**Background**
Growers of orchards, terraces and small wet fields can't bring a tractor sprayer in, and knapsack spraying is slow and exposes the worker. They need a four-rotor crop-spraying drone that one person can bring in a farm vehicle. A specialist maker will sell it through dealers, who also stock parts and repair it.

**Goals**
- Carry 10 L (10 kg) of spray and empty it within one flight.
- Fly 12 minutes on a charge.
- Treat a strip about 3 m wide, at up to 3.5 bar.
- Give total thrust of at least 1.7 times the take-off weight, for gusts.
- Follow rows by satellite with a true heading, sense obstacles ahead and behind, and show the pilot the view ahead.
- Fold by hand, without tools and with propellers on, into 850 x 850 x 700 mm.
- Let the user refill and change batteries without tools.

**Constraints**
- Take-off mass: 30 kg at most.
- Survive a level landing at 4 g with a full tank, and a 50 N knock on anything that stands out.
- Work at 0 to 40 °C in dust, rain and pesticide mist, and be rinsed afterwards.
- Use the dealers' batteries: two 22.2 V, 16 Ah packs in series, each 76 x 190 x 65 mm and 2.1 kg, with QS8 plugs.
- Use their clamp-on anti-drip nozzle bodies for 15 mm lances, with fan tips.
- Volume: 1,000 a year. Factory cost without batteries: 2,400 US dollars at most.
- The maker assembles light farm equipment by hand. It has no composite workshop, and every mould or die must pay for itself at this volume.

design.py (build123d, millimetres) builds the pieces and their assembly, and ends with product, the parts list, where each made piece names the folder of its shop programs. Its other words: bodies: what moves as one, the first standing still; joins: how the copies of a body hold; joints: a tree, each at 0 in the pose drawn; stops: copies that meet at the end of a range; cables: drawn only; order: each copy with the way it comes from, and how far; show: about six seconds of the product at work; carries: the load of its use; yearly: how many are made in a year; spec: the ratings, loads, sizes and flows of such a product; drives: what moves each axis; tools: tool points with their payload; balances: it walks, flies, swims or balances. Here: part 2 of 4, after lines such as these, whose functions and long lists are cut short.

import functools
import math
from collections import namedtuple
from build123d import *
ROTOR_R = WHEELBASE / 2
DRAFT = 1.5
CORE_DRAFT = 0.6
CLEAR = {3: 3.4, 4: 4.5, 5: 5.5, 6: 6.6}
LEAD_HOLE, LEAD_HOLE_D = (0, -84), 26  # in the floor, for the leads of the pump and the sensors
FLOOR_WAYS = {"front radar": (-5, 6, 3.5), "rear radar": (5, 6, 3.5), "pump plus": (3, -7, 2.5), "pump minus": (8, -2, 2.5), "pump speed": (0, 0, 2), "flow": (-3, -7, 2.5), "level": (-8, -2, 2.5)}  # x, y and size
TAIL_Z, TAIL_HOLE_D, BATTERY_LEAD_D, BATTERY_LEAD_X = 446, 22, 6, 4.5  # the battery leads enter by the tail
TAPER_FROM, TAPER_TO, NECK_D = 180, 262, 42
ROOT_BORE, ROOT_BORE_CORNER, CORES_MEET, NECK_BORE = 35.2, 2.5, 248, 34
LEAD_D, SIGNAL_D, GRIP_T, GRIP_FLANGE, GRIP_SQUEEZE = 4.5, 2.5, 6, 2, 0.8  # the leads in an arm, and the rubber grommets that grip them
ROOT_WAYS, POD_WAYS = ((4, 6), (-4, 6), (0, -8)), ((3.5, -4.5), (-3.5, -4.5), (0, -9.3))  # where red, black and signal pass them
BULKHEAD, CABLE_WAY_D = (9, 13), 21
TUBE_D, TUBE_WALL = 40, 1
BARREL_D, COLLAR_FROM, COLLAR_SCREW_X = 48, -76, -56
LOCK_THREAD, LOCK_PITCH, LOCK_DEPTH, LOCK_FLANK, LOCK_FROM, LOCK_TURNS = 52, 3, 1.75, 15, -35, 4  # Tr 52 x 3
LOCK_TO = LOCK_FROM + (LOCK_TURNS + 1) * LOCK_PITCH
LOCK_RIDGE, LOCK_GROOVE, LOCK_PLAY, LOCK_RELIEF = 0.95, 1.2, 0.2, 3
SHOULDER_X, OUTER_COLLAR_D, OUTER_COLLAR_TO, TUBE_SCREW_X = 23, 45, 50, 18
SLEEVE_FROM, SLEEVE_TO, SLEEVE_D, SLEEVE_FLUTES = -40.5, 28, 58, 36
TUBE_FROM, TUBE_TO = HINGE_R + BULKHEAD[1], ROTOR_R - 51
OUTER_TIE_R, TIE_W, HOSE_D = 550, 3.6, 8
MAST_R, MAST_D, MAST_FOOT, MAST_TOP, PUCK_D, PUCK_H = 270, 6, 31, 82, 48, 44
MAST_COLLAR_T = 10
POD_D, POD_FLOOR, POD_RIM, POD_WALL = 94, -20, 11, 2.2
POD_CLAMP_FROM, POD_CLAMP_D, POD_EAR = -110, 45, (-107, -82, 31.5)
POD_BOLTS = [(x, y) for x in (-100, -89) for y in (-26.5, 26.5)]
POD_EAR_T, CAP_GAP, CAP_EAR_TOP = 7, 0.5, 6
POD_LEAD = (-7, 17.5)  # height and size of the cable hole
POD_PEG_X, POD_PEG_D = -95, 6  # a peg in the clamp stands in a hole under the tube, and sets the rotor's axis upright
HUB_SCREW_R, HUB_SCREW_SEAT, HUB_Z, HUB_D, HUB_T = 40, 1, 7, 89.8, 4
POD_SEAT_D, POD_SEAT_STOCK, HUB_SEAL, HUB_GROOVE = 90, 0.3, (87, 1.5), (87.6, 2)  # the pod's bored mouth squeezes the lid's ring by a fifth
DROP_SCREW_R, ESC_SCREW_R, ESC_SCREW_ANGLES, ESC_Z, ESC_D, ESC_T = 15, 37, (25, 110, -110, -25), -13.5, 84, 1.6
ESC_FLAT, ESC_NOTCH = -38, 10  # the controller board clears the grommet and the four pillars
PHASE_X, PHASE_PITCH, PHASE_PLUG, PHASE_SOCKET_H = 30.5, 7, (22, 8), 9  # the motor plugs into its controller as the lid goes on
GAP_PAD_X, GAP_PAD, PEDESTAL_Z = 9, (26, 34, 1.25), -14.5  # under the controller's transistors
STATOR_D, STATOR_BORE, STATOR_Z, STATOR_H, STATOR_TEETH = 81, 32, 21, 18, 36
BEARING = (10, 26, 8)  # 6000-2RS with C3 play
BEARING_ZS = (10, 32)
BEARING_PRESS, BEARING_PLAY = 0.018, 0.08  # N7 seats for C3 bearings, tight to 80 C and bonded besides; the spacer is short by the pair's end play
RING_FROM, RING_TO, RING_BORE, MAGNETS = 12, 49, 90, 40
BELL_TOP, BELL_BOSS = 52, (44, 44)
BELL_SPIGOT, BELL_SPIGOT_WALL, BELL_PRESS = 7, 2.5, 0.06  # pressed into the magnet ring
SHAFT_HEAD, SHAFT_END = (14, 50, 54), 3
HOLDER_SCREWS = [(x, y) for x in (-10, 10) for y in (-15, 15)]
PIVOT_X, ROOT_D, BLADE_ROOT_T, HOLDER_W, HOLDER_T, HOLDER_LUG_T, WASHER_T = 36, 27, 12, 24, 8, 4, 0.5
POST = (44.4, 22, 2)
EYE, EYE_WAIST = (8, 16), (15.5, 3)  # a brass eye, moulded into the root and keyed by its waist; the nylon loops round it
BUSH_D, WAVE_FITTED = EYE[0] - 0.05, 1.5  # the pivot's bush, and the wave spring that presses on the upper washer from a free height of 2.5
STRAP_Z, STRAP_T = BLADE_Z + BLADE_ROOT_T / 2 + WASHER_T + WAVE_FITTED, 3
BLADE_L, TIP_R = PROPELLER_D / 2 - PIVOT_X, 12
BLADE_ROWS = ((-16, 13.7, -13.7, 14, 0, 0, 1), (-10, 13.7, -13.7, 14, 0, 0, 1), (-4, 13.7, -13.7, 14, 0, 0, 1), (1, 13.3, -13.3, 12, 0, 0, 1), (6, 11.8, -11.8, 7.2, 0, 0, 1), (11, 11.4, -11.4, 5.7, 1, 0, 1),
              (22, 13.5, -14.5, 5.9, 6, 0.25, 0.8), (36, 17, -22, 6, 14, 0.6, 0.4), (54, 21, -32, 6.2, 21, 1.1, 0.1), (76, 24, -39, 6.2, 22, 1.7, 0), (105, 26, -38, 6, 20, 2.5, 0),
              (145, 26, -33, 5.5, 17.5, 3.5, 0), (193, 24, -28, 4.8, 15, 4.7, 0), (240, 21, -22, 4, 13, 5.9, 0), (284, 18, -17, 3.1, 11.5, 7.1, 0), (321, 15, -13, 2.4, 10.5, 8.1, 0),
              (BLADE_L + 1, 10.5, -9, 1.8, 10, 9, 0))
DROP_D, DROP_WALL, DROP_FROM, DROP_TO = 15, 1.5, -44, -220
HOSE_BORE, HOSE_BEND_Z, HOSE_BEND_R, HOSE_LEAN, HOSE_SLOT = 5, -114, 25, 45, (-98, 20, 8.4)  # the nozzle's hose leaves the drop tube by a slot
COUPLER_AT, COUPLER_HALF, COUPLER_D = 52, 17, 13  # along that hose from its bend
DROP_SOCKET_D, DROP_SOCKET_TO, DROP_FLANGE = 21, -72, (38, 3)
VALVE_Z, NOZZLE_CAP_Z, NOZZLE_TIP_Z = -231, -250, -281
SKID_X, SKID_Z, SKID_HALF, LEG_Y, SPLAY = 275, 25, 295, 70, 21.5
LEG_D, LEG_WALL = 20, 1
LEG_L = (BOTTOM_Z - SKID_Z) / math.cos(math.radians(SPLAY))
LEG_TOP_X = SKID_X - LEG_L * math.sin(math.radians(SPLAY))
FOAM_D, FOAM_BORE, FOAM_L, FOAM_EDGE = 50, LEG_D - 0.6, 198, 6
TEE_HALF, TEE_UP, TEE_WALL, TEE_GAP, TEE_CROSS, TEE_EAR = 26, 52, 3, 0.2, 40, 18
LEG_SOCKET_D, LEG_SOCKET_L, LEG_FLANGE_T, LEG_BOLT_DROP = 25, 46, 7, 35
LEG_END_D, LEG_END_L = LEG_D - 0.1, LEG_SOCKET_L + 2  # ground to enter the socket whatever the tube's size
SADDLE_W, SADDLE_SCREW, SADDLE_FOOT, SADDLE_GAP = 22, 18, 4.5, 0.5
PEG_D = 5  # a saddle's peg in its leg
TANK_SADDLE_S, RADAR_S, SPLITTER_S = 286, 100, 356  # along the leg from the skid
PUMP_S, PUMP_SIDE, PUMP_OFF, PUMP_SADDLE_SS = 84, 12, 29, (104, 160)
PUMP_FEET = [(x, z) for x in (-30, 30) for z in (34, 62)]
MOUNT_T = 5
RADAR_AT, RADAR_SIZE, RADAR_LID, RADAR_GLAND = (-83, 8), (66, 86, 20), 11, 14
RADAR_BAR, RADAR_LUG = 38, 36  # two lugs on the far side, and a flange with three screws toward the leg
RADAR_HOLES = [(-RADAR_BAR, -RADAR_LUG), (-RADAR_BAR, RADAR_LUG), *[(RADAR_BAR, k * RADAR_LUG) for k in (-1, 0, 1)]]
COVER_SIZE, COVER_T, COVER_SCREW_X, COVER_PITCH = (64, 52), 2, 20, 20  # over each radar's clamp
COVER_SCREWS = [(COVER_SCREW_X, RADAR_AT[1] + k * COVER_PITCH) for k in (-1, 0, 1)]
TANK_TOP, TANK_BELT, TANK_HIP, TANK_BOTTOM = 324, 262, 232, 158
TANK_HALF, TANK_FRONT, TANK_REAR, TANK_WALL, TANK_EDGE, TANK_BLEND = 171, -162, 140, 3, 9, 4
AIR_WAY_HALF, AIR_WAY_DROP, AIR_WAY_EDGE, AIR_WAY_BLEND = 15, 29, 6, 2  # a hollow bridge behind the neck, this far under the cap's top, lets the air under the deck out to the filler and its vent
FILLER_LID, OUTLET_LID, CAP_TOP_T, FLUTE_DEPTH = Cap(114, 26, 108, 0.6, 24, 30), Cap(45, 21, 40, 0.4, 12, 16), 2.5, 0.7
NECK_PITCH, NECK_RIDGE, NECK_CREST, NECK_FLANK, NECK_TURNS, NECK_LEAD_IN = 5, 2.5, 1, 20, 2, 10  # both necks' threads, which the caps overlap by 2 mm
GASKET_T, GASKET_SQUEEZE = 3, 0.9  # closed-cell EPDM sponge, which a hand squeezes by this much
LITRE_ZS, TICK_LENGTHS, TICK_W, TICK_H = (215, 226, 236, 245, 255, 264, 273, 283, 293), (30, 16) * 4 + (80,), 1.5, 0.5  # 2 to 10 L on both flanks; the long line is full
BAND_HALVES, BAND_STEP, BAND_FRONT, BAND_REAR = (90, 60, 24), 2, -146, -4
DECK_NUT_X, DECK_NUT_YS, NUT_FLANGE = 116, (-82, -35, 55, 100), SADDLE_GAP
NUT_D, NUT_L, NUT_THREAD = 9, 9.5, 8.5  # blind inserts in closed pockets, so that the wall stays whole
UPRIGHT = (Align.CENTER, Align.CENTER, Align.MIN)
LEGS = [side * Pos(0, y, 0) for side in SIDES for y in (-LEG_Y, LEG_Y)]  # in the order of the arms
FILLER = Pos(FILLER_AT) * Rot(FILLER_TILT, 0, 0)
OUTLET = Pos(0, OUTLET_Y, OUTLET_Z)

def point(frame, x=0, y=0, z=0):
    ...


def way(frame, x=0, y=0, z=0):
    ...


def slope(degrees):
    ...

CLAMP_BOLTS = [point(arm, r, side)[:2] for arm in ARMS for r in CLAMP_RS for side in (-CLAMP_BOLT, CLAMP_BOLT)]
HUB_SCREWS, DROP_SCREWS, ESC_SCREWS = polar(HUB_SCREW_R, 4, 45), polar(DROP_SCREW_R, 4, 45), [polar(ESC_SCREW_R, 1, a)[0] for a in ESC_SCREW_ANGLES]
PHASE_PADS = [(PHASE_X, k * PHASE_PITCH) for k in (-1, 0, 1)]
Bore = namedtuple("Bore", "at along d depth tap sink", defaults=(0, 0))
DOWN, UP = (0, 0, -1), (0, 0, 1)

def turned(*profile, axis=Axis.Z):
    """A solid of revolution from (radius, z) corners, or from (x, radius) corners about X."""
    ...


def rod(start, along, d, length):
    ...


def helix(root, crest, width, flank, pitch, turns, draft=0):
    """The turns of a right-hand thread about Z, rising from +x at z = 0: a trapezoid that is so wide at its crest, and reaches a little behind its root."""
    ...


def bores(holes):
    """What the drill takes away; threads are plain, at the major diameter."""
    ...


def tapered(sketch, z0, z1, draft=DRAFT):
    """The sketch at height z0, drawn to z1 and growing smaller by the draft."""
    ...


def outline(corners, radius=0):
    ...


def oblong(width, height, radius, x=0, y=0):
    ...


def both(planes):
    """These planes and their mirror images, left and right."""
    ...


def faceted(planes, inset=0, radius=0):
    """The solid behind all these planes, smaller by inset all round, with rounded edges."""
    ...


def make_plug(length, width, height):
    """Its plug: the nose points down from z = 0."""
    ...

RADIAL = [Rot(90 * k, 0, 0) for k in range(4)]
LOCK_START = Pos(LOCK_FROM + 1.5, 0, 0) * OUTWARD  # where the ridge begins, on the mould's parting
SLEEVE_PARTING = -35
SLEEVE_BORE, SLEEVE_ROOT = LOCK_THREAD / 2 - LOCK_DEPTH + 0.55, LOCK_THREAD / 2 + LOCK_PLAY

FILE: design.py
def sleeve_room(past=0):
    """Its lip has the shoulder's cone, which centres it and leads it onto the collar."""
    lip, mouth, far = OUTER_COLLAR_D / 2 + 0.2, SLEEVE_ROOT + 0.05, SLEEVE_BORE - (SHOULDER_X - LOCK_FROM) * slope(CORE_DRAFT)
    cone = [(SHOULDER_X + BARREL_D / 2 - r, r) for r in (far, lip + 0.06)]
    return turned((SLEEVE_FROM - past, 0), (SLEEVE_FROM - past, mouth + 0.5), (SLEEVE_FROM, mouth + 0.5), (SLEEVE_FROM + 0.8, mouth + 0.05), (LOCK_FROM, mouth), (LOCK_FROM + 0.7, SLEEVE_BORE),
                  *cone, (SLEEVE_TO, lip), (SLEEVE_TO, 0), axis=Axis.X)


def lock_sleeve_moulding():
    r = SLEEVE_D / 2
    with BuildPart() as part:
        add(turned((SLEEVE_FROM, 0), (SLEEVE_FROM, r - 0.9), (SLEEVE_PARTING - 1, r - 0.7), (SLEEVE_PARTING, r), (14, r - 0.9), (15, r - 1.5), (20, r - 1.6), (21, r - 2.4), (SLEEVE_TO - 2, r - 2.6),
                   (SLEEVE_TO, r - 4.4), (SLEEVE_TO, 0), axis=Axis.X))
        flute = turned((-31, 0), (-30, 1.2), (16, 1.7), (16, 0), axis=Axis.X)
        add([Rot(360 * k / SLEEVE_FLUTES, 0, 0) * Pos(0, 0, r + 0.2) * Rot(0, 0.6, 0) * flute for k in range(SLEEVE_FLUTES)], mode=Mode.SUBTRACT)
        add(sleeve_room(1), mode=Mode.SUBTRACT)
    return part.part


def make_lock_sleeve():
    """Its lip bears on the outer half's shoulder, and its thread draws the two ring faces together."""
    with BuildPart() as part:
        add(lock_sleeve_moulding())
        add(rod((LOCK_TO, 0, 0), (1, 0, 0), 2 * SLEEVE_ROOT + 0.1, LOCK_RELIEF), mode=Mode.SUBTRACT)
        for turn in helix(SLEEVE_BORE, SLEEVE_ROOT, LOCK_GROOVE, LOCK_FLANK, LOCK_PITCH, LOCK_TURNS + 2):
            add(LOCK_START * Pos(0, 0, -LOCK_PITCH) * turn, mode=Mode.SUBTRACT)
    return part.part


ARM_TUBE_HOLES = ([Bore(point(turn, TUBE_SCREW_X - BULKHEAD[1], 0, TUBE_D / 2), way(turn, z=-1), 3.2, 3) for turn in RADIAL[::2]]
                  + [Bore((ROTOR_R + POD_PEG_X - TUBE_FROM, 0, -TUBE_D / 2), UP, POD_PEG_D, 3)])


def tube(d, wall, length, plane=Plane.XY):
    with BuildPart() as part:
        with BuildSketch(plane):
            Circle(d / 2)
            Circle(d / 2 - wall, mode=Mode.SUBTRACT)
        extrude(amount=length)
    return part.part


def make_arm_tube():
    with BuildPart() as part:
        add(tube(TUBE_D, TUBE_WALL, TUBE_TO - TUBE_FROM, Plane.YZ))
        add(bores(ARM_TUBE_HOLES), mode=Mode.SUBTRACT)
    return part.part


def make_cable_tie(big, small):
    """Drawn tight round a tube, and round a hose or fitting that lies on its -y side."""
    gap = (big + small) / 2
    lean = math.asin((big - small) / 2 / gap)
    with BuildPart() as part:
        with BuildSketch():
            for grow, mode in ((1.1, Mode.ADD), (0, Mode.SUBTRACT)):
                circles = ((0, big / 2 + grow), (-gap, small / 2 + grow))
                side = [(r * math.cos(lean), y - r * math.sin(lean)) for y, r in circles]
                Polygon(*side[::-1], *[(-x, y) for x, y in side], align=None, mode=mode)
                for y, r in circles:
                    with Locations((0, y)):
                        Circle(r, mode=mode)
        extrude(amount=TIE_W / 2, both=True)
        with Locations((0, -gap - small / 2 - 2.6, 0)):
            Box(6, 4.4, TIE_W + 2)
    return part.part


def mast_collar_face():
    """A slit collar with a boss on top and two ears at one side."""
    r = NECK_D / 2
    with BuildSketch() as sketch:
        Circle(r + 3)
        add(oblong(11, 2 * (MAST_FOOT - r), 1.5, 0, r))
        add(oblong(22, 14, 1.5, r + 1))
        Circle(r, mode=Mode.SUBTRACT)
        with Locations((r + 5, 0)):
            Rectangle(20, 2, mode=Mode.SUBTRACT)
    return sketch.sketch


PINCH_AT = NECK_D / 2 + 7.5
MAST_COLLAR_HOLES = [Bore((0, MAST_FOOT, MAST_COLLAR_T / 2), (0, -1, 0), MAST_D + 0.1, 12), Bore((PINCH_AT, 7, MAST_COLLAR_T / 2), (0, -1, 0), CLEAR[3], 6.3),
                     Bore((PINCH_AT, -7, MAST_COLLAR_T / 2), (0, 1, 0), 3, 9, 7.1)]


def make_mast_collar():
    with BuildPart() as part:
        extrude(mast_collar_face(), amount=MAST_COLLAR_T)
        add(bores(MAST_COLLAR_HOLES), mode=Mode.SUBTRACT)
    return part.part


MAST_L, MAST_SPIGOT, MAST_STUD, MAST_THREAD = MAST_TOP - MAST_FOOT, 9.5, 8, 5
MAST_END = [(1.9, 0), (MAST_THREAD / 2, -0.6), (MAST_THREAD / 2, 2 - MAST_STUD), (1.9, 2 - MAST_STUD), (1.9, -MAST_STUD), (MAST_D / 2, -MAST_STUD)]  # the stud with its relief, from the tip


def make_mast():
    """Its plain foot is bonded in the collar, so that no thread lies where it bends most"""
    r, tip = MAST_D / 2, MAST_L + MAST_STUD
    with BuildPart() as part:
        add(turned((0, -MAST_SPIGOT), (r - 0.5, -MAST_SPIGOT), (r, 0.5 - MAST_SPIGOT), *[(x, tip + z) for x, z in MAST_END[::-1]], (0, tip)))
    return part.part


def make_satellite_antenna():
    r, socket = PUCK_D / 2, MAST_THREAD / 2
    with BuildPart() as part:
        add(turned((socket, 0), (r - 5, 0), (r - 2.5, 3), (r - 2, 10), (r + 0.5, 11), (r + 0.5, 16), (r - 1, 17), (r - 2.5, PUCK_H), (0, PUCK_H), (0, 10), (socket, 10)))
        fillet(part.edges().filter_by(GeomType.CIRCLE).sort_by(Axis.Z)[-1], 4)
    return part.part


# ================================================================ pods
def pod_room():
    r, floor, seat = POD_D / 2 - POD_WALL - 0.4, POD_FLOOR + POD_WALL, POD_SEAT_D / 2 - POD_SEAT_STOCK
    return turned((0, floor), (r - 3.5, floor), (r - 1, floor + 2.5), (r, HUB_Z), (seat, HUB_Z), (seat + 0.15, POD_RIM), (0, POD_RIM))


def pod_cup():
    r = POD_D / 2
    with BuildPart() as part:
        add(turned((0, POD_FLOOR), (r - 0.5, POD_FLOOR), (r, 0), (r - 0.25, POD_RIM), (0, POD_RIM)))
        fillet(part.edges().filter_by(GeomType.CIRCLE).sort_by(Axis.Z)[0], 4)
    return part.part


def tube_seat():
    return rod((POD_CLAMP_FROM - 40, 0, 0), (1, 0, 0), TUBE_D, 120)


def clamp_shell(z0, z1, end):
    """Half of the split clamp, from the split at z0 toward z1, with draft on its ends."""
    with BuildPart() as part:
        add(rod((POD_CLAMP_FROM - 1, 0, 0), (1, 0, 0), POD_CLAMP_D, end - POD_CLAMP_FROM + 2))
        add(tapered(oblong(end - POD_CLAMP_FROM, 60, 0, (end + POD_CLAMP_FROM) / 2), z0, z1), mode=Mode.INTERSECT)
    return part.part


def clamp_ears(z0, z1):
    return tapered(oblong(POD_EAR[1] - POD_EAR[0], 2 * POD_EAR[2], 4.5, (POD_EAR[0] + POD_EAR[1]) / 2), z0, z1, 2)


def boss(r, z0, z1):
    return turned((0, z0), (r + (z1 - z0) * slope(2), z0), (r, z1), (0, z1))


def pod_base_seat():
    """The tube's seat ends at the cup, whose wall is drafted the other way there."""
    r, pin, low = POD_D / 2, POD_PEG_D / 2 - 0.05, -TUBE_D / 2
    peg = Pos(POD_PEG_X, 0, low) * turned((0, -1), (pin, -1), (pin - 0.03, 1.5), (pin - 0.8, 2.3), (0, 2.3))
    return tube_seat() - turned((0, -30), (r + 30 * slope(2), -30), (r, 0), (r - 0.25, POD_RIM), (r - 0.25, 30), (0, 30)) - peg


def pod_base_casting():
    floor = POD_FLOOR + 1
    with BuildPart() as part:
        add(clamp_shell(0, -30, -38))
        add(clamp_ears(0, -POD_EAR_T))
        web = [(POD_EAR[1] - 3, 25.5), (-58, 25.5), (-42, 29), (-25, 38)]
        add(tapered(outline(web[::-1] + [(x, -y) for x, y in web]), 0, -3, 2))
        add(pod_base_seat(), mode=Mode.SUBTRACT)
        add(pod_cup())
        add(pod_room(), mode=Mode.SUBTRACT)
        pillar = tapered(oblong(16, 8, 3.5, HUB_SCREW_R + 4), floor + 0.8, HUB_Z, 2)  # for the hub's screws
        add([Rot(0, 0, 45 + 90 * k) * pillar & pod_room() for k in range(4)])
        add(tapered(oblong(GAP_PAD[0] + 1, GAP_PAD[1] + 1, 2, GAP_PAD_X), floor + 0.8, PEDESTAL_Z, 3))  # takes the transistors' heat
        for places, top in (([p for p in DROP_SCREWS if p[0] < 0], PEDESTAL_Z), (ESC_SCREWS, ESC_Z)):
            with Locations(*places):
                add(boss(3.2, floor + 0.8, top))
        with Locations(*HUB_SCREWS):  # seats for the screws' heads
            add(boss(3.1, POD_FLOOR - 1, POD_FLOOR + HUB_SCREW_SEAT), mode=Mode.SUBTRACT)
    return part.part


POD_LAMP_X, SEAT_LEAD_IN = -32, 0.9
POD_BASE_HOLES = ([Bore((x, y, 0), DOWN, 4, POD_EAR_T + 4, POD_EAR_T + 1.5) for x, y in POD_BOLTS]
                  + [Bore((x, y, POD_FLOOR + HUB_SCREW_SEAT), UP, CLEAR[3], HUB_Z - POD_FLOOR) for x, y in HUB_SCREWS]
                  + [Bore((x, y, POD_FLOOR), UP, 3, 9, 7.2) for x, y in DROP_SCREWS]
                  + [Bore((x, y, ESC_Z), DOWN, 3, 9.5, 7.7) for x, y in ESC_SCREWS]
                  + [Bore((-POD_D / 2, 0, POD_LEAD[0]), (1, 0, 0), POD_LEAD[1], 6), Bore((POD_LAMP_X, 0, POD_FLOOR), UP, 4, 3.5)])


def make_pod_base():
    with BuildPart() as part:
        add(pod_base_casting())
        r = POD_SEAT_D / 2
        add(turned((0, HUB_Z), (r, HUB_Z), (r, POD_RIM - SEAT_LEAD_IN), (r + SEAT_LEAD_IN * slope(30), POD_RIM), (0, POD_RIM)), mode=Mode.SUBTRACT)
        add(bores(POD_BASE_HOLES), mode=Mode.SUBTRACT)
    return part.part


def pod_cap_windows():
    return [tapered(oblong(13, 17, 3, x), TUBE_D / 2 + 4, 15, 3) for x in (-88, -68)]


def pod_cap_room():
    return tube_seat().split(Plane(origin=(TUBE_TO - ROTOR_R, 0, TUBE_D / 2), z_dir=(1, 0, slope(DRAFT))), Keep.BOTTOM)


def pod_cap_casting():
    """Its end wall stops the tube and shuts it."""
    with BuildPart() as part:
        add(clamp_shell(CAP_GAP, 30, -POD_D / 2 - 0.8))
        add(clamp_ears(CAP_GAP, CAP_EAR_TOP))
        add(pod_cap_room(), mode=Mode.SUBTRACT)
        add(pod_cap_windows(), mode=Mode.SUBTRACT)
    return part.part


POD_CAP_HOLES = [Bore((x, y, CAP_EAR_TOP), DOWN, CLEAR[4], CAP_EAR_TOP) for x, y in POD_BOLTS]


def make_pod_cap():
    with BuildPart() as part:
        add(pod_cap_casting())
        add(bores(POD_CAP_HOLES), mode=Mode.SUBTRACT)
    return part.part


def controller_board_face():
    with BuildSketch() as sketch:
        Circle(ESC_D / 2)
        with Locations((ESC_FLAT, 0)):
            Rectangle(ESC_D, ESC_D, align=(Align.MAX, Align.CENTER), mode=Mode.SUBTRACT)
        with PolarLocations(HUB_SCREW_R + ESC_NOTCH / 2, 4, 45):
            SlotCenterToCenter(ESC_NOTCH, ESC_NOTCH, mode=Mode.SUBTRACT)
    return sketch.sketch


PHASE_PIN_D = 3.2


def make_controller_board():
    with BuildPart() as part:
        with BuildSketch():
            add(controller_board_face())
            with Locations(*ESC_SCREWS):
                Circle(3.2 / 2, mode=Mode.SUBTRACT)
            with Locations(*PHASE_PADS):
                Circle(PHASE_PIN_D / 2, mode=Mode.SUBTRACT)
        extrude(amount=ESC_T)
    return part.part


ESC_TOP = ESC_Z + ESC_T
PHASE_SOCKET = Pos(PHASE_X, 0, ESC_TOP) * Rot(0, 0, 90)


def make_phase_plug():
    """Its back is potted round the motor's three leads, and bedded in the lid's slot up to its collar"""
    length, width = PHASE_PLUG
    reach = HUB_Z - ESC_TOP - PHASE_SOCKET_H
    with BuildPart() as part:
        add(make_plug(length, width, reach))
        with BuildSketch(Plane.XY.offset(reach)):
            SlotOverall(length + 4, width + 4)
        extrude(amount=-1.5)
        with BuildSketch(Plane.XY.offset(reach)):
            SlotOverall(length - 0.1, width - 0.1)
        extrude(amount=HUB_T)
        chamfer(part.faces().sort_by(Axis.Z)[-1].edges(), 0.5)
    return part.part


LEAD_SIZES = (LEAD_D, LEAD_D, SIGNAL_D)
POD_GROMMET_X = 4.5 - POD_D / 2  # the face of its flange, inside the pod


def grommet(seat, ways, along, sizes=LEAD_SIZES):
    """A rubber plug, larger than its seat, that closes on its leads; their pull draws its flange, at z = 0, against the seat's rim. It is slit to take them"""
    with BuildPart() as part:
        extrude(offset(seat, GRIP_SQUEEZE / 2, mode=Mode.PRIVATE), amount=along * GRIP_T)
        extrude(offset(seat, 1.3, mode=Mode.PRIVATE), amount=-along * GRIP_FLANGE)
        for place, d in zip(ways, sizes):
            with Locations(place):
                Hole(d / 2, 2 * GRIP_T)
    return part.part


def make_root_grommet():
    return grommet(oblong(ROOT_BORE, ROOT_BORE, ROOT_BORE_CORNER), ROOT_WAYS, 1)


def make_pod_grommet():
    return grommet(Pos(0, POD_LEAD[0]) * Circle(POD_LEAD[1] / 2), POD_WAYS, -1)


def make_floor_grommet():
    return grommet(Circle(LEAD_HOLE_D / 2), [lead[:2] for lead in FLOOR_WAYS.values()], -1, [lead[2] for lead in FLOOR_WAYS.values()])


def make_tail_grommet():
    return grommet(Circle(TAIL_HOLE_D / 2), [(s * BATTERY_LEAD_X, 0) for s in (-1, 1)], 1, [BATTERY_LEAD_D] * 2)


def make_gap_pad():
    """Squeezed between the controller and the pod's floor, which carries its heat out"""
    with BuildPart() as part:
        Box(*GAP_PAD, align=UPRIGHT)
    return part.part


def make_pod_lamp():
    with BuildPart() as part:
        extrude(oblong(11, 26, 5), amount=-6)
        fillet(part.faces().sort_by(Axis.Z)[0].edges(), 3)
    return part.part


HUB_TOP, SEAT_R, WAIST_R = BEARING_ZS[1] + BEARING[2], (BEARING[1] - BEARING_PRESS) / 2, 11.5
HUB_OUTSIDE = [(STATOR_BORE / 2 - 0.52, HUB_TOP), (STATOR_BORE / 2 - 0.02, HUB_TOP - 0.5), (STATOR_BORE / 2 - 0.02, STATOR_Z), (17.5, STATOR_Z), (17.5, HUB_Z + HUB_T + 1),
               (18.5, HUB_Z + HUB_T), (HUB_D / 2, HUB_Z + HUB_T), (HUB_D / 2, HUB_Z)]
HUB_HOLES = [Bore((x, y, HUB_Z), UP, 3, HUB_T + 2.5, HUB_T + 1.2) for x, y in HUB_SCREWS]


def phase_slot():
    with BuildSketch() as sketch:
        with Locations((PHASE_X, 0)):
            SlotOverall(*PHASE_PLUG, rotation=90)
    return sketch.sketch


def make_stator_hub():
    """The pod's lid, with the stator's seat and both bearing seats"""
    lower = BEARING_ZS[0] + BEARING[2]
    with BuildPart() as part:
        add(turned(*HUB_OUTSIDE, (SEAT_R + 0.5, HUB_Z), (SEAT_R, HUB_Z + 0.5), (SEAT_R, lower), (WAIST_R, lower), (WAIST_R, BEARING_ZS[1]), (SEAT_R, BEARING_ZS[1]),
                   (SEAT_R, HUB_TOP - 0.5), (SEAT_R + 0.5, HUB_TOP)))
        add(Pos(0, 0, HUB_Z + (HUB_T - HUB_GROOVE[1]) / 2) * ring(HUB_GROOVE[0], POD_D, HUB_GROOVE[1]), mode=Mode.SUBTRACT)
        extrude(Pos(0, 0, HUB_Z) * phase_slot(), amount=HUB_T, mode=Mode.SUBTRACT)
        add(bores(HUB_HOLES), mode=Mode.SUBTRACT)
    return part.part


def make_stator():
    with BuildPart() as part:
        with BuildSketch(Plane.XY.offset(STATOR_Z)):
            Circle(STATOR_D / 2)
            with PolarLocations(STATOR_D / 2 - 1, STATOR_TEETH):
                Rectangle(3, 2, mode=Mode.SUBTRACT)
            Circle(STATOR_BORE / 2, mode=Mode.SUBTRACT)
        extrude(amount=STATOR_H)
    return part.part


def make_winding():
    """The coil ends on one face of the stack"""
    with BuildPart() as part:
        add(turned((24, 0), (27.5, 0), (27.5, 2), (24, 2)))
        with PolarLocations(32, STATOR_TEETH, 180 / STATOR_TEETH):
            Box(11, 4.2, 3.5, align=UPRIGHT)
    return part.part


def make_magnet_ring():
    """A steel yoke lined with magnets."""
    with BuildPart() as part:
        add(turned((RING_BORE / 2, RING_FROM), (POD_D / 2 - 0.5, RING_FROM), (POD_D / 2, RING_FROM + 0.5), (POD_D / 2, RING_TO), (RING_BORE / 2, RING_TO)))
        with BuildSketch(Plane.XY.offset(STATOR_Z)):
            with PolarLocations(STATOR_D / 2 + 0.6, MAGNETS):
                Rectangle(4.5, 5.4, align=(Align.MIN, Align.CENTER))
        extrude(amount=STATOR_H)
    return part.part


BELL_BORE = BEARING[0] - 0.03
BELL_RIM, SPIGOT_R = RING_TO - BELL_SPIGOT, (RING_BORE + BELL_PRESS) / 2
BELL_UNDER = [(6.5, HUB_TOP), (7, HUB_TOP + 0.5), (7, BELL_RIM), (SPIGOT_R - 0.5, BELL_RIM), (SPIGOT_R, BELL_RIM + 1), (SPIGOT_R, RING_TO), (POD_D / 2, RING_TO), (POD_D / 2, BELL_TOP - 1)]
BELL_POCKET_R = RING_BORE / 2 - BELL_SPIGOT_WALL
BELL_POCKETS = ((7, BELL_BOSS[1]), (BELL_BOSS[0] / 2, RING_TO))  # inner radius and floor of each step of the ring-shaped pocket
BELL_HOLES = [Bore((x, y, BELL_TOP), DOWN, 3, 11, 9.2) for x, y in HOLDER_SCREWS]


def make_bell():
    """With its magnet ring on, it is balanced by dabs of putty in the pocket, and blades are paired by their moment"""
    head = SHAFT_HEAD[0] / 2 + 0.1
    with BuildPart() as part:
        add(turned((BELL_BORE / 2, HUB_TOP), *BELL_UNDER, (POD_D / 2 - 1, BELL_TOP), (head, BELL_TOP), (head, SHAFT_HEAD[1]), (BELL_BORE / 2 + 0.5, SHAFT_HEAD[1]), (BELL_BORE / 2, SHAFT_HEAD[1] - 0.5)))
        for r, floor in BELL_POCKETS:
            add(Pos(0, 0, BELL_RIM) * ring(2 * r, 2 * BELL_POCKET_R, floor - BELL_RIM), mode=Mode.SUBTRACT)
        add(bores(BELL_HOLES), mode=Mode.SUBTRACT)
    return part.part


SHAFT_RELIEF = (BEARING_ZS[0] - 0.5, BEARING_ZS[0] + 1.5, 8.6)


def make_shaft():
    """Its head pilots the blade holder; its lower end is M10 x 1"""
    r, (head, under, top), (low, high, relief) = BEARING[0] / 2, SHAFT_HEAD, SHAFT_RELIEF
    with BuildPart() as part:
        add(turned((0, SHAFT_END), (r - 0.8, SHAFT_END), (r, SHAFT_END + 0.8), (r, low), (relief / 2, low), (relief / 2, high), (r, high), (r, under), (head / 2, under),
                   (head / 2, top - 0.5), (head / 2 - 0.5, top), (0, top)))
    return part.part


SPACER = (14, 10.2, BEARING_ZS[1] - BEARING_ZS[0] - BEARING[2] - BEARING_PLAY)


def make_bearing_spacer():
    with BuildPart() as part:
        add(tube(SPACER[0], (SPACER[0] - SPACER[1]) / 2, SPACER[2]))
    return part.part


def holder_levels():
    """The holder's three outlines, each with its height: lugs, bar and middle block."""
    with BuildSketch() as bar:
        SlotCenterToCenter(2 * PIVOT_X, HOLDER_W)
    with BuildSketch() as foot:
        add(bar.sketch)
        x, y = HOLDER_SCREWS[-1]
        RectangleRounded(2 * x + 9, 2 * y + 9, 4.5)
        fillet([v for v in foot.vertices() if abs(v.X) < PIVOT_X - 1 and abs(v.Y) < HOLDER_W / 2 + 0.1], 2.9)
    return (foot.sketch, HOLDER_LUG_T), (bar.sketch, HOLDER_T), (oblong(*POST), STRAP_Z - BELL_TOP - 0.3)


def make_blade_holder():
    with BuildPart() as part:
        for sketch, height in holder_levels():
            extrude(sketch, amount=height)
        with Locations(*HOLDER_SCREWS):
            Hole(CLEAR[3] / 2, 30)
        with Locations((-PIVOT_X, 0), (PIVOT_X, 0)):
            Hole(6 / 2, 30)
        Hole(SHAFT_HEAD[0] / 2 + 0.05, 30)
    return part.part


PIVOT_BUSH, PIVOT_RING = (BUSH_D, 6.1, STRAP_Z - BELL_TOP - HOLDER_T), (8.4, 16)


def make_pivot_bush():
    """The bolt clamps it between holder and strap, and the blade swings on it"""
    outside, bore, length = PIVOT_BUSH
    with BuildPart() as part:
        add(tube(outside, (outside - bore) / 2, length))
    return part.part


STRAP_WAIST, STRAP_EYE_D, STRAP_BOSS_D, STRAP_WINDOW, STRAP_WINDOW_X = 16, 22, 20, (18, 7), 17


def make_blade_strap():
    with BuildPart() as part:
        with BuildSketch() as sketch:
            Rectangle(2 * PIVOT_X, STRAP_WAIST)
            Circle(STRAP_BOSS_D / 2)
            with Locations((-PIVOT_X, 0), (PIVOT_X, 0)):
                Circle(STRAP_EYE_D / 2)
            fillet([v for v in sketch.vertices() if abs(abs(v.Y) - STRAP_WAIST / 2) < 0.01], 10)
            with Locations((-PIVOT_X, 0), (PIVOT_X, 0)):
                Circle(6.2 / 2, mode=Mode.SUBTRACT)
            with Locations((-STRAP_WINDOW_X, 0), (STRAP_WINDOW_X, 0)):
                SlotOverall(*STRAP_WINDOW, mode=Mode.SUBTRACT)
        extrude(amount=STRAP_T)
    return part.part


def chord_height(row, y):
    """The height of a blade section's chord line at y."""
    return row[5] + y * slope(row[4])


# Along the chord from the tail: the share of the chord, and the share of the thickness in the blade and in its root.
STATIONS = ((1, 0, 0), (0.96, 0.08, 0.62), (0.86, 0.3, 0.93), (0.7, 0.61, 1), (0.5, 0.89, 1), (0.3, 1, 1), (0.13, 0.84, 0.93), (0.035, 0.5, 0.64))


def airfoil(row, hand):
    """A cambered section with a round nose and a blunt tail, which fills out toward the root."""
    x, nose, tail, thick, _, _, full = row
    camber, points = 0.12 * (1 - full), []
    for s, slim, plump, side in [(*at, 1) for at in STATIONS] + [(0, 0, 0, 0)] + [(*at, -1) for at in STATIONS[::-1]]:
        y, t = nose + (tail - nose) * s, slim + (plump - slim) * full
        points.append(Vector(x, hand * y, chord_height(row, y) + side * (0.45 * s + (0.5 + side * camber) * t * (thick - 0.27))))
    return Wire([Edge.make_spline(points, parameters=list(range(len(points)))), Edge.make_line(points[-1], points[0])])


def make_blade(hand):
    """hand 1 turns anticlockwise; -1 is its mirror image. The root's flats run out into the blade without a step."""
    r, flat, (_, nose, tail, *_) = ROOT_D / 2, BLADE_ROOT_T / 2, BLADE_ROWS[-1]
    with BuildPart() as part:
        add(Solid.make_loft([airfoil(row, hand) for row in BLADE_ROWS]))
        with Locations((0, 0, flat + 2), (0, 0, -flat - 2)):
            Box(44, 2 * ROOT_D, 4, mode=Mode.SUBTRACT)
        heel = turned((0, -r), (r - r * slope(3), -r), (r, 0), (r - r * slope(3), r), (0, r))
        add(Pos(-ROOT_D / 2, 0, 0) * Solid.make_box(ROOT_D, 2 * ROOT_D, r, Plane((-ROOT_D / 2, -ROOT_D, -r / 2))) - heel, mode=Mode.SUBTRACT)
        split(bisect_by=Plane.YZ.offset(0.15 - r), keep=Keep.TOP)  # where the gate is cut off
        with BuildSketch(Pos(BLADE_L - TIP_R, hand * (nose + tail) / 2, 0)):
            Rectangle(2 * TIP_R, 4 * TIP_R, align=(Align.MIN, Align.CENTER))
            Circle(TIP_R, mode=Mode.SUBTRACT)
        extrude(amount=20, mode=Mode.SUBTRACT)
        add(eye_blank(), mode=Mode.SUBTRACT)
    return part.part


def eye_blank():
    r, half, waist, neck = EYE[1] / 2, BLADE_ROOT_T / 2, EYE_WAIST[0] / 2, EYE_WAIST[1] / 2
    return turned((0, -half), (r, -half), (r, -neck), (waist, -neck), (waist, neck), (r, neck), (r, half), (0, half))


def make_blade_eye():
    with BuildPart() as part:
        add(eye_blank())
        Hole(EYE[0] / 2, BLADE_ROOT_T)
    return part.part


def drop_socket_room():
    r, floor = DROP_D / 2 + 0.03, POD_FLOOR - DROP_FLANGE[1]
    mouth = r + (DROP_FROM - DROP_SOCKET_TO) * slope(0.55)
    return turned((0, floor), (r - 1.2, floor), (r - 0.9, DROP_FROM), (r, DROP_FROM), (mouth, DROP_SOCKET_TO + 0.5), (mouth + 0.5, DROP_SOCKET_TO), (0, DROP_SOCKET_TO))


def make_drop_socket():
    r, under = DROP_SOCKET_D / 2, POD_FLOOR - DROP_FLANGE[1]
    with BuildPart() as part:
        add(turned((0, POD_FLOOR), (DROP_FLANGE[0] / 2, POD_FLOOR), (DROP_FLANGE[0] / 2 - 0.1, under), (r + 1.2, under), (r + 0.3, under - 1), (r - 0.3, DROP_SOCKET_TO), (0, DROP_SOCKET_TO)))
        add(drop_socket_room(), mode=Mode.SUBTRACT)
        add([rod((x, y, POD_FLOOR), DOWN, CLEAR[3], DROP_FLANGE[1]) for x, y in DROP_SCREWS], mode=Mode.SUBTRACT)
    return part.part


def make_drop_tube():
    """It stays dry: the nozzle's hose runs down inside it."""
    z, length, width = HOSE_SLOT
    with BuildPart() as part:
        add(tube(DROP_D, DROP_WALL, DROP_FROM - DROP_TO))
        with BuildSketch(Plane.YZ):
            with Locations((0, z - DROP_TO)):
                SlotOverall(length, width, rotation=90)
        extrude(amount=-DROP_D, mode=Mode.SUBTRACT)
    return part.part


HOSE_BRANCH = Pos(-HOSE_BEND_R, 0, HOSE_BEND_Z) * Rot(0, -HOSE_LEAN, 0) * Pos(HOSE_BEND_R, 0, 0)  # the end of the bend, with z along the hose
COUPLER = HOSE_BRANCH * Pos(0, 0, COUPLER_AT)
COUPLER_MOUTHS = [turn * Pos(0, 0, COUPLER_HALF) for turn in (Rot(0, 0, 0), Rot(180, 0, 0))]
PUSH_IN = 11  # how far a hose enters a push-in fitting


def make_drop_hose():
    """One length from the coupler to the nozzle body's own push-in inlet."""
    foot, bend, end = (0, 0, DROP_TO - PUSH_IN), (0, 0, HOSE_BEND_Z), point(HOSE_BRANCH, z=COUPLER_AT - COUPLER_HALF + PUSH_IN)
    with BuildPart() as part:
        with BuildLine():
            Line(foot, bend)
            TangentArc(bend, HOSE_BRANCH.position, tangent=UP)
            Line(HOSE_BRANCH.position, end)
        with BuildSketch(Plane.XY.offset(foot[2])):
            Circle(HOSE_D / 2)
            Circle(HOSE_BORE / 2, mode=Mode.SUBTRACT)
        sweep()
    return part.part


def make_hose_coupler():
    """A straight push-in union for 8 mm hose."""
    r = COUPLER_D / 2
    with BuildPart() as part:
        half = [(r - 1.2, 3), (r, 5), (r, COUPLER_HALF), (0, COUPLER_HALF)]
        add(turned(*[(x, -z) for x, z in half[::-1]], *half))
        add([push_in(mouth, HOSE_D, COUPLER_HALF) for mouth in COUPLER_MOUTHS], mode=Mode.SUBTRACT)
    return part.part


def make_release_collar(hose):
    """The blue collar in the mouth of a push-in fitting."""
    r = hose / 2
    with BuildPart() as part:
        add(turned((r, -4), (r + 1, -4), (r + 1, 0), (r + 3.2, 0), (r + 3.2, 4), (r + 2.4, 5), (r, 5)))
    return part.part

def make_nozzle_body():
    """It is clamped on the tube, takes the hose in a push-in inlet, and has a spring diaphragm valve under the side cap."""
    with BuildPart() as part:
        add(turned((0, NOZZLE_CAP_Z - 8), (8, NOZZLE_CAP_Z - 8), (8, NOZZLE_CAP_Z), (10, NOZZLE_CAP_Z), (10, DROP_TO), (10.5, DROP_TO), (10.5, DROP_TO + 16), (0, DROP_TO + 16)))
        with Locations((0, 0, VALVE_Z)):
            add(turned((0, 0), (0, 9), (15, 9), (15, 13), (16, 14.5), (30, 14.5), (31, 13), (31, 8.5), (43, 8), (44, 7), (44, 0), axis=Axis.X))
            with Locations([Rot(45 * k, 0, 0) * Pos(23, 0, 14.5) for k in range(8)]):
                Box(13, 2.5, 2.4)
        with Locations((4, 11, DROP_TO + 11)):
            Box(9, 9, 8)
        add([rod((0, 0, DROP_TO), UP, DROP_D, 20), rod((0, 0, DROP_TO), DOWN, HOSE_D, PUSH_IN), rod((0, 0, DROP_TO), DOWN, 6, 50)], mode=Mode.SUBTRACT)
    return part.part


def make_nozzle_tip():
    """A bayonet cap with its flat-fan tip."""
    top = NOZZLE_CAP_Z
    with BuildPart() as part:
        add(turned((8, top), (12.5, top), (13, top - 11), (10, top - 19), (6, top - 21), (5, NOZZLE_TIP_Z + 3), (2.5, NOZZLE_TIP_Z), (0.7, NOZZLE_TIP_Z), (3, top - 20), (3, top - 8), (8, top - 8)))
        with Locations((0, 0, top - 8.5)):
            with PolarLocations(13, 4):
                Box(6, 3, 15)
    return part.part


# ================================================================ landing gear
LEG_TOP = Rot(0, SPLAY, 0)  # the bottom plate's underside, seen from the top of a leg
LEG_FLANGE_HOLES = [(x - LEG_TOP_X, s * (y - LEG_Y)) for x, y in CLAMP_BOLTS if x > y > 0 for s in (-1, 1)]


def leg_socket_casting():
    """z runs up the leg; the flange lies under the plate"""
    lean = math.cos(math.radians(SPLAY))
    (x0, y0), (x1, y1) = [(x * lean, abs(y)) for x, y in LEG_FLANGE_HOLES[::2]]
    plate = Plane(LEG_TOP)
    with BuildPart() as part:
        add(tapered(outline([(x0 - 9, -y0 - 4), (x1 + 6, -y1 - 9), (x1 + 8, 0), (x1 + 6, y1 + 9), (x0 - 9, y0 + 4)], 4), 14, -22))
        split(bisect_by=plate.offset(-LEG_FLANGE_T), keep=Keep.TOP)
        add(turned((0, 10), (LEG_SOCKET_D / 2 + 1.1, 10), (LEG_SOCKET_D / 2, -LEG_SOCKET_L), (0, -LEG_SOCKET_L)))
        split(bisect_by=plate, keep=Keep.BOTTOM)
        add(leg_socket_core(), mode=Mode.SUBTRACT)
    return part.part


def leg_socket_core():
    return turned((0, 12), (LEG_D / 2 - 1.6, 12), (LEG_D / 2 - 0.35, -LEG_SOCKET_L), (0, -LEG_SOCKET_L))


LEG_SOCKET_SEAT = Bore((0, 0, -LEG_SOCKET_L), UP, LEG_D, LEG_SOCKET_L + 8, sink=LEG_D + 1.6)
LEG_SOCKET_HOLES = ([Bore(point(LEG_TOP, x, y), way(LEG_TOP, z=-1), 4, LEG_FLANGE_T + 3.2, LEG_FLANGE_T + 1.5) for x, y in LEG_FLANGE_HOLES]
                    + [Bore((0, 13, -LEG_BOLT_DROP), (0, -1, 0), 4.2, 27)])


def make_leg_socket():
    with BuildPart() as part:
        add(leg_socket_casting())
        add(bores([LEG_SOCKET_SEAT, *LEG_SOCKET_HOLES]), mode=Mode.SUBTRACT)
    return part.part


LEG_HOLES = [Bore((0, LEG_D / 2, LEG_L - LEG_BOLT_DROP), (0, -1, 0), 4.2, LEG_D + 1), Bore((LEG_D / 2, 0, TEE_CROSS), (-1, 0, 0), 4.2, LEG_D + 1),
             Bore((LEG_D / 2, 0, TANK_SADDLE_S), (-1, 0, 0), PEG_D, 3), Bore((0, -LEG_D / 2, RADAR_S), (0, 1, 0), PEG_D, 3)]


def make_leg():
    """It stands on the skid, and its mitred top bears on the bottom plate."""
    with BuildPart() as part:
        add(tube(LEG_D, LEG_WALL, LEG_L, Plane.XY.offset(LEG_D / 2)))
        split(bisect_by=Plane(Pos(0, 0, LEG_L) * LEG_TOP), keep=Keep.BOTTOM)
        add(Pos(0, 0, LEG_L - LEG_END_L) * ring(LEG_END_D, LEG_D + 1, 2 * LEG_END_L), mode=Mode.SUBTRACT)
        add(bores(LEG_HOLES), mode=Mode.SUBTRACT)
    return part.part


SKID_L = 2 * SKID_HALF - 10


def make_skid():
    with BuildPart() as part:
        add(tube(LEG_D, LEG_WALL, SKID_L, Plane.XY.offset(-SKID_L / 2)))
    return part.part


def make_skid_sleeve():
    with BuildPart() as part:
        add(tube(FOAM_D, (FOAM_D - FOAM_BORE) / 2, FOAM_L))
        fillet(part.edges().filter_by(GeomType.CIRCLE).sort_by(SortBy.RADIUS)[-2:], FOAM_EDGE)
    return part.part


def make_skid_plug():
    r = LEG_D / 2
    with BuildPart() as part:
        add(turned((0, 1), (4, 1), (4.5, 2.5), (r - 0.5, 2.5), (r - 0.1, 0), (r - LEG_WALL + 0.045, 0), (r - LEG_WALL + 0.045, -11), (r - 2, -12), (r - 3, -12), (r - 3, -1), (0, -1)))
    return part.part


TEE_BOLTS = [(-TEE_EAR, TEE_EAR), (TEE_EAR, TEE_EAR), (0, TEE_CROSS)]
TEE_EAR_TOP, TEE_BOSS_TOP = 4, LEG_D / 2 + TEE_WALL + 0.5


def tee_seats():
    return rod((-60, 0, 0), (1, 0, 0), LEG_D, 120) + rod((0, 0, 0), (0, 1, 0), LEG_D, 80)


def make_tee_half():
    """The skid lies along x and the leg along y; two halves are drawn together on them."""
    d = LEG_D + 2 * TEE_WALL
    with BuildPart() as part:
        add([rod((-TEE_HALF - 1, 0, 0), (1, 0, 0), d, 2 * TEE_HALF + 2), rod((0, 0, 0), (0, 1, 0), d - 0.4, TEE_UP + 1)])
        add(tapered(outline([(-25, 5), (25, 5), (25, 23), (8, 36), (-8, 36), (-25, 23)], 4), TEE_GAP, TEE_EAR_TOP))
        with Locations((0, TEE_CROSS)):
            add(boss(4.6, 8, TEE_BOSS_TOP))
        add(tapered(oblong(2 * TEE_HALF, TEE_UP + 20, 0, 0, TEE_UP / 2 - 10), TEE_GAP, 20), mode=Mode.INTERSECT)
        add(tee_seats(), mode=Mode.SUBTRACT)
        with Locations(*TEE_BOLTS):
            add(turned((0, 0), (2.15, 0), (2.3, 15), (0, 15)), mode=Mode.SUBTRACT)
    return part.part


def saddle_seat():
    with BuildPart() as part:
        with BuildSketch(Plane.XZ):
            with Locations((0, LEG_D / 2)):
                Circle(LEG_D / 2)
            Polygon((-LEG_D / 2 - 0.2, 0), (LEG_D / 2 + 0.2, 0), (LEG_D / 2, LEG_D / 2), (-LEG_D / 2, LEG_D / 2), align=None)
        extrude(amount=SADDLE_W, both=True)
    return part.part


def saddle(seat):
    """Holds a leg, which lies along y, against a face at z = 0. On a plate its screws close the gap under its feet and spring it onto the leg; on the tank the nuts' flanges fill that gap."""
    r = LEG_D / 2 + 3.2
    with BuildPart() as part:
        with BuildSketch(Plane.XZ):
            with Locations((0, LEG_D / 2)):
                Circle(r)
            Polygon((-r - 0.3, 0), (r + 0.3, 0), (r, LEG_D / 2), (-r, LEG_D / 2), align=None)
        extrude(amount=SADDLE_W, both=True)
        Box(60, 2 * SADDLE_W, SADDLE_GAP + SADDLE_FOOT, align=UPRIGHT)
        add(tapered(oblong(2 * SADDLE_SCREW + 11, SADDLE_W, 5), SADDLE_GAP, 26), mode=Mode.INTERSECT)
        add(seat, mode=Mode.SUBTRACT)
        with Locations((-SADDLE_SCREW, 0), (SADDLE_SCREW, 0)):
            add(turned((0, 0), (2.2, 0), (2.3, 6), (0, 6)), mode=Mode.SUBTRACT)
    return part.part


def make_saddle():
    return saddle(saddle_seat())


def pegged_seat():
    r = PEG_D / 2 - 0.1
    return saddle_seat() - turned((0, LEG_D - 3), (r - 0.5, LEG_D - 3), (r - 0.05, LEG_D - 2.5), (r, LEG_D + 1), (0, LEG_D + 1))


def make_pegged_saddle():
    """Its peg hangs the tank on a leg, or keeps a radar from twisting"""
    return saddle(pegged_seat())


def pump_plate_face():
    """x across the leg, y along it from the skid."""
    middle = sum(PUMP_SADDLE_SS) / 2
    return oblong(80, 88, 4, PUMP_SIDE, middle) - oblong(44, 40, 6, PUMP_SIDE, middle)


def tapped(places, d):
    return [Bore((x, y, MOUNT_T), DOWN, d, MOUNT_T + 3.2, MOUNT_T + 1.5) for x, y in places]


PUMP_PLATE_HOLES = tapped([(x, s) for x in (-SADDLE_SCREW, SADDLE_SCREW) for s in PUMP_SADDLE_SS] + [(PUMP_SIDE + x, PUMP_S + z) for x, z in PUMP_FEET], 4)


def make_pump_plate():
    with BuildPart() as part:
        extrude(pump_plate_face(), amount=MOUNT_T)
        add(bores(PUMP_PLATE_HOLES), mode=Mode.SUBTRACT)
    return part.part


def radar_bracket_face():
    """An arm from the leg, with a bar for each side of the radar and one for the cover."""
    far, near = RADAR_AT[0] - RADAR_BAR, SADDLE_SCREW + 6
    with BuildSketch() as sketch:
        add(oblong(near - far, 12, 4, (near + far) / 2))
        for x in (-RADAR_BAR, RADAR_BAR):
            add(oblong(10, 2 * RADAR_LUG + 10, 4, RADAR_AT[0] + x, RADAR_AT[1]))
        add(oblong(10, 2 * COVER_PITCH + 10, 4, COVER_SCREW_X, RADAR_AT[1]))
    return sketch.sketch


RADAR_BRACKET_HOLES = tapped([(-SADDLE_SCREW, 0), (SADDLE_SCREW, 0)], 4) + tapped([(RADAR_AT[0] + x, RADAR_AT[1] + z) for x, z in RADAR_HOLES] + COVER_SCREWS, 3)


def make_radar_bracket():
    with BuildPart() as part:
        extrude(radar_bracket_face(), amount=MOUNT_T)
        add(bores(RADAR_BRACKET_HOLES), mode=Mode.SUBTRACT)
    return part.part


def make_clamp_cover():
    width, height = COVER_SIZE
    with BuildPart() as part:
        with BuildSketch() as face:
            with Locations((-SADDLE_SCREW - 4, RADAR_AT[1])):
                Rectangle(width, height, align=(Align.MIN, Align.CENTER))
            fillet(face.vertices().group_by(Axis.X)[-1], 18)
            fillet(face.vertices().group_by(Axis.X)[0], 5)
            with Locations(*COVER_SCREWS):
                Circle(CLEAR[3] / 2, mode=Mode.SUBTRACT)
            with Locations((-SADDLE_SCREW, 0), (SADDLE_SCREW, 0)):
                Circle(CLEAR[4] / 2, mode=Mode.SUBTRACT)  # room for the tips of the saddle's screws
        extrude(amount=COVER_T)
    return part.part


def make_radar():
    """It looks along y; its lid meets the case in a seam."""
    width, height, depth = RADAR_SIZE
    front = Plane(origin=(0, 0, 0), x_dir=(1, 0, 0), z_dir=(0, 1, 0))
    with BuildPart() as part:
        extrude(front * oblong(width, height, 5), amount=depth)
        fillet(part.faces().sort_by(Axis.Y)[-1].edges(), 3)
        extrude(front.offset(RADAR_LID) * (oblong(width + 2, height + 2, 5) - oblong(width - 1.6, height - 1.6, 4.2)), amount=1, mode=Mode.SUBTRACT)
        extrude(front * oblong(20, 2 * RADAR_LUG + 12, 3, RADAR_BAR - 4), amount=3)
        for x, z in RADAR_HOLES[:2]:
            extrude(front * oblong(16, 10, 4.5, x + 3, z), amount=3)
        add(Pos(-width / 2, depth / 2, 0) * Rot(0, -90, 0) * nut(1, 10, 5, RADAR_GLAND))
        add([rod((x, 0, z), (0, 1, 0), CLEAR[3], 3) for x, z in RADAR_HOLES], mode=Mode.SUBTRACT)
    return part.part


PORT_TO, PUMP_HEAD, PUMP_TOP, PUMP_SEAM = 36, (-15, 20), 88, 10
PUMP_EARS = [(x, y) for x in (-19, 19) for y in (-19, 19)]


def make_pump_motor():
    """The can with its foot; z runs up the shaft from the ports."""
    with BuildPart() as part:
        low = PUMP_HEAD[1]
        add(turned((0, low), (23, low), (25.6, low + 4), (25.6, 32), (25, 32), (25, 78), (24.4, 78), (24.4, 79), (25, 79), (25, 84), (22, PUMP_TOP), (7, PUMP_TOP), (6, PUMP_TOP + 2), (0, PUMP_TOP + 2)))
        with Locations((0, 0, PUMP_TOP)):
            with PolarLocations(15, 2):
                add(tapping_screw(3))
            for start in (-135, 45):
                with PolarLocations(16, 4, start, 90, endpoint=True):
                    Box(7, 2.5, 3, mode=Mode.SUBTRACT)
        with Locations((0, PUMP_OFF - 1.5, 50)):
            Box(72, 3, 46)
        with Locations((0, PUMP_OFF - 8, 50)):
            Box(30, 12, 40)
        add(turned((0, low), (12, low), (12, 34), (2.55, 34), (2.55, 42), (14.5, 42), (14.5, 76), (2.55, 76), (2.55, 84), (0, 84)), mode=Mode.SUBTRACT)
        add([rod((x, PUMP_OFF, z), (0, -1, 0), CLEAR[4], 3) for x, z in PUMP_FEET], mode=Mode.SUBTRACT)
    return part.part


def make_pump_rotor():
    with BuildPart() as part:  # shaft, magnet rotor and eccentric
        add(turned((0, 24), (2.5, 24), (2.5, 42.1), (14, 42.1), (14, 75.9), (2.5, 75.9), (2.5, 83), (0, 83)))
        add(rod((1.5, 0, 23), UP, 16, 7))
    return part.part


def make_pump_head():
    """A valve plate and a cover, screwed through four ears to the motor."""
    low, high = PUMP_HEAD
    with BuildPart() as part:
        extrude(Pos(0, 0, low) * oblong(40, 44, 6), amount=high - low)
        extrude(Pos(0, 0, PUMP_SEAM) * (oblong(42, 46, 6) - oblong(38.4, 42.4, 5.2)), amount=1, mode=Mode.SUBTRACT)
        with Locations((0, -22, low), (0, 22, low)):
            Box(4, 3, 14, mode=Mode.SUBTRACT)
        with Locations([(x, -22, 3) for x in (-12, 12)]):
            Box(3, 3, 4, mode=Mode.SUBTRACT)
        add([rod((x, y, low), UP, 9, high - low) for x, y in PUMP_EARS])
        add(copies(tapping_screw(3), at_height(PUMP_EARS, low, Rot(180, 0, 0))))
        add([rod((-PORT_TO, 0, 0), (1, 0, 0), 15, 2 * PORT_TO), rod((0, 0, high), UP, 24, 2.5)])
        add([rod((-PORT_TO, 0, 0), (1, 0, 0), 8, 2 * PORT_TO), rod((-PORT_TO, 0, 0), (1, 0, 0), 12, 12), rod((0, 0, low), UP, 18, 5)], mode=Mode.SUBTRACT)
    return part.part


def make_suction_barb():
    """A stem for the pump's inlet, with a barb for 12 mm hose."""
    with BuildPart() as part:
        add(turned((10 - PORT_TO, 3.5), (10 - PORT_TO, 6.04), (-PORT_TO, 6.04), (-PORT_TO, 8), (-PORT_TO - 5, 8), (-PORT_TO - 5, 4.6), (-PORT_TO - 11, 4.6), (-PORT_TO - 11, 5.3),
                   (-PORT_TO - 16, 4.3), (-PORT_TO - 16, 3.5), axis=Axis.X))
    return part.part


def make_pressure_switch():
    with BuildPart() as part:
        extrude(Pos(0, 0, PUMP_HEAD[0]) * oblong(28, 30, 4), amount=-24)
        add(rod((0, 0, PUMP_HEAD[0]), UP, 18, 5))
    return part.part


TEE_AT, FITTING_HALF, FITTING_D, SPLITTER_HALF, SPLITTER_Y = 70, 20, 15, 16, 7.6


def push_in(mouth, hose, depth):
    """The bore behind a push-in fitting's mouth: the collar's seat, the hose's seat, and the passage."""
    r = hose / 2
    return mouth * turned((0, 0), (r + 1, 0), (r + 1, -4), (r, -4), (r, -PUSH_IN), (r - 1.2, -PUSH_IN), (r - 1.2, -depth), (0, -depth))


TEE_MOUTHS = [Pos(TEE_AT, 0, 0) * turn * Pos(0, 0, FITTING_HALF) for turn in (Rot(0, 0, 0), Rot(180, 0, 0))]


def make_hose_tee():
    """A push-in tee for 8 mm hose, with a stem for the pump's outlet."""
    with BuildPart() as part:
        add(turned((PORT_TO - 10, 0), (PORT_TO - 10, 4), (50, 4), (50, 8), (56, 8), (57, 6.5), (TEE_AT, 6.5), (TEE_AT, 0), axis=Axis.X))
        add(rod((TEE_AT, 0, -FITTING_HALF), UP, FITTING_D, 2 * FITTING_HALF))
        add([push_in(mouth, HOSE_D, FITTING_HALF) for mouth in TEE_MOUTHS], mode=Mode.SUBTRACT)
        add(rod((0, 0, 0), (1, 0, 0), 5, TEE_AT), mode=Mode.SUBTRACT)
    return part.part


SPLITTER_MOUTHS = [Rot(180, 0, 0) * Pos(0, 0, SPLITTER_HALF), Pos(0, -SPLITTER_Y, SPLITTER_HALF), Pos(0, SPLITTER_Y, SPLITTER_HALF)]


def make_hose_splitter():
    """A push-in Y: one 8 mm hose in, two out."""
    with BuildPart() as part:
        with BuildSketch(Plane.XY.offset(-2)):
            SlotCenterToCenter(2 * SPLITTER_Y, FITTING_D - 0.4, rotation=90)
        extrude(amount=SPLITTER_HALF + 2)
        add(rod((0, 0, 0), DOWN, FITTING_D, SPLITTER_HALF))
        with Locations((0, 0, 1.5)):
            Box(6, 2 * SPLITTER_Y + 6, 4, mode=Mode.SUBTRACT)
        add([push_in(mouth, HOSE_D, SPLITTER_HALF) for mouth in SPLITTER_MOUTHS], mode=Mode.SUBTRACT)
    return part.part


# ================================================================ tank
TANK_SADDLES = [leg * Pos(-LEG_D / 2, 0, TANK_SADDLE_S) * Rot(0, 90, 0) * Rot(0, 0, 90) for leg in LEGS]
TANK_NUTS = ([saddle * Pos(x, 0, 0) for saddle in TANK_SADDLES for x in (-SADDLE_SCREW, SADDLE_SCREW)]
             + [Pos(x, y, TANK_TOP) for y in DECK_NUT_YS for x in (-DECK_NUT_X, DECK_NUT_X)])
NECK_TOP = -CAP_TOP_T - GASKET_T + GASKET_SQUEEZE  # in the filler's frame
SUMP_FLOOR = ((0, -98, TANK_BOTTOM), (1, -98, TANK_BOTTOM), (0, TANK_REAR, TANK_HIP - 6))  # slopes down to the outlet
SNOUT_FLOOR = ((0, -279, 243), (1, -279, 243), (0, TANK_FRONT + 6, 166))
OUTLET_CAP_Z = GASKET_SQUEEZE - GASKET_T - CAP_TOP_T
OUTLET_CAP = OUTLET * Pos(0, 0, OUTLET_CAP_Z) * Rot(180, 0, 0)


def deck_band(k, inset):
    """One step of the deck's crown, with sloping edges."""
    half, top, lean = BAND_HALVES[k], TANK_TOP + (k + 1) * BAND_STEP, 0.6
    planes = [Plane((0, 0, top), z_dir=UP), Plane((0, 0, TANK_TOP - 2 * inset - 1), z_dir=DOWN)]
    planes += [Plane((0, y, TANK_TOP + k * BAND_STEP), z_dir=(0, s * lean, 1)) for y, s in ((BAND_FRONT + 6 * k, -1), (BAND_REAR - 6 * k, 1))]
    return faceted(planes + both([Plane((half, 0, top - BAND_STEP), z_dir=(lean, 0, 1))]), inset)


def air_way(inset):
    """It runs from the filler's axis back into the tank's front wall."""
    planes = [Plane(FILLER * Pos(0, 0, -AIR_WAY_DROP)), Plane((0, 0, TANK_HIP), z_dir=DOWN), Plane(point(FILLER), z_dir=way(FILLER, y=-1)), Plane((0, TANK_FRONT + 2 * TANK_EDGE, 0), z_dir=(0, 1, 0))]
    return faceted(planes + both([Plane((AIR_WAY_HALF, 0, 0), z_dir=(1, 0, 0))]), inset, AIR_WAY_EDGE - inset)


def neck_start(lift=0):
    """Where a neck's thread begins, in its cap's frame."""
    return Pos(0, 0, lift - NECK_LEAD_IN - NECK_TURNS * NECK_PITCH)


def litre_ticks(flanks):
    with BuildPart() as part:
        for z, length in zip(LITRE_ZS, TICK_LENGTHS):
            with Locations((0, 0, z)):
                Box(3 * TANK_HALF, length, TICK_W)
        add(faceted(flanks, -TICK_H, TANK_EDGE + TICK_H), mode=Mode.INTERSECT)
    return part.part


def nut_pocket(grow):
    """An insert's room, or the wall that grows round it."""
    return neck(NUT_D / 2 + grow, -NUT_L - grow, 1, 1 + grow)
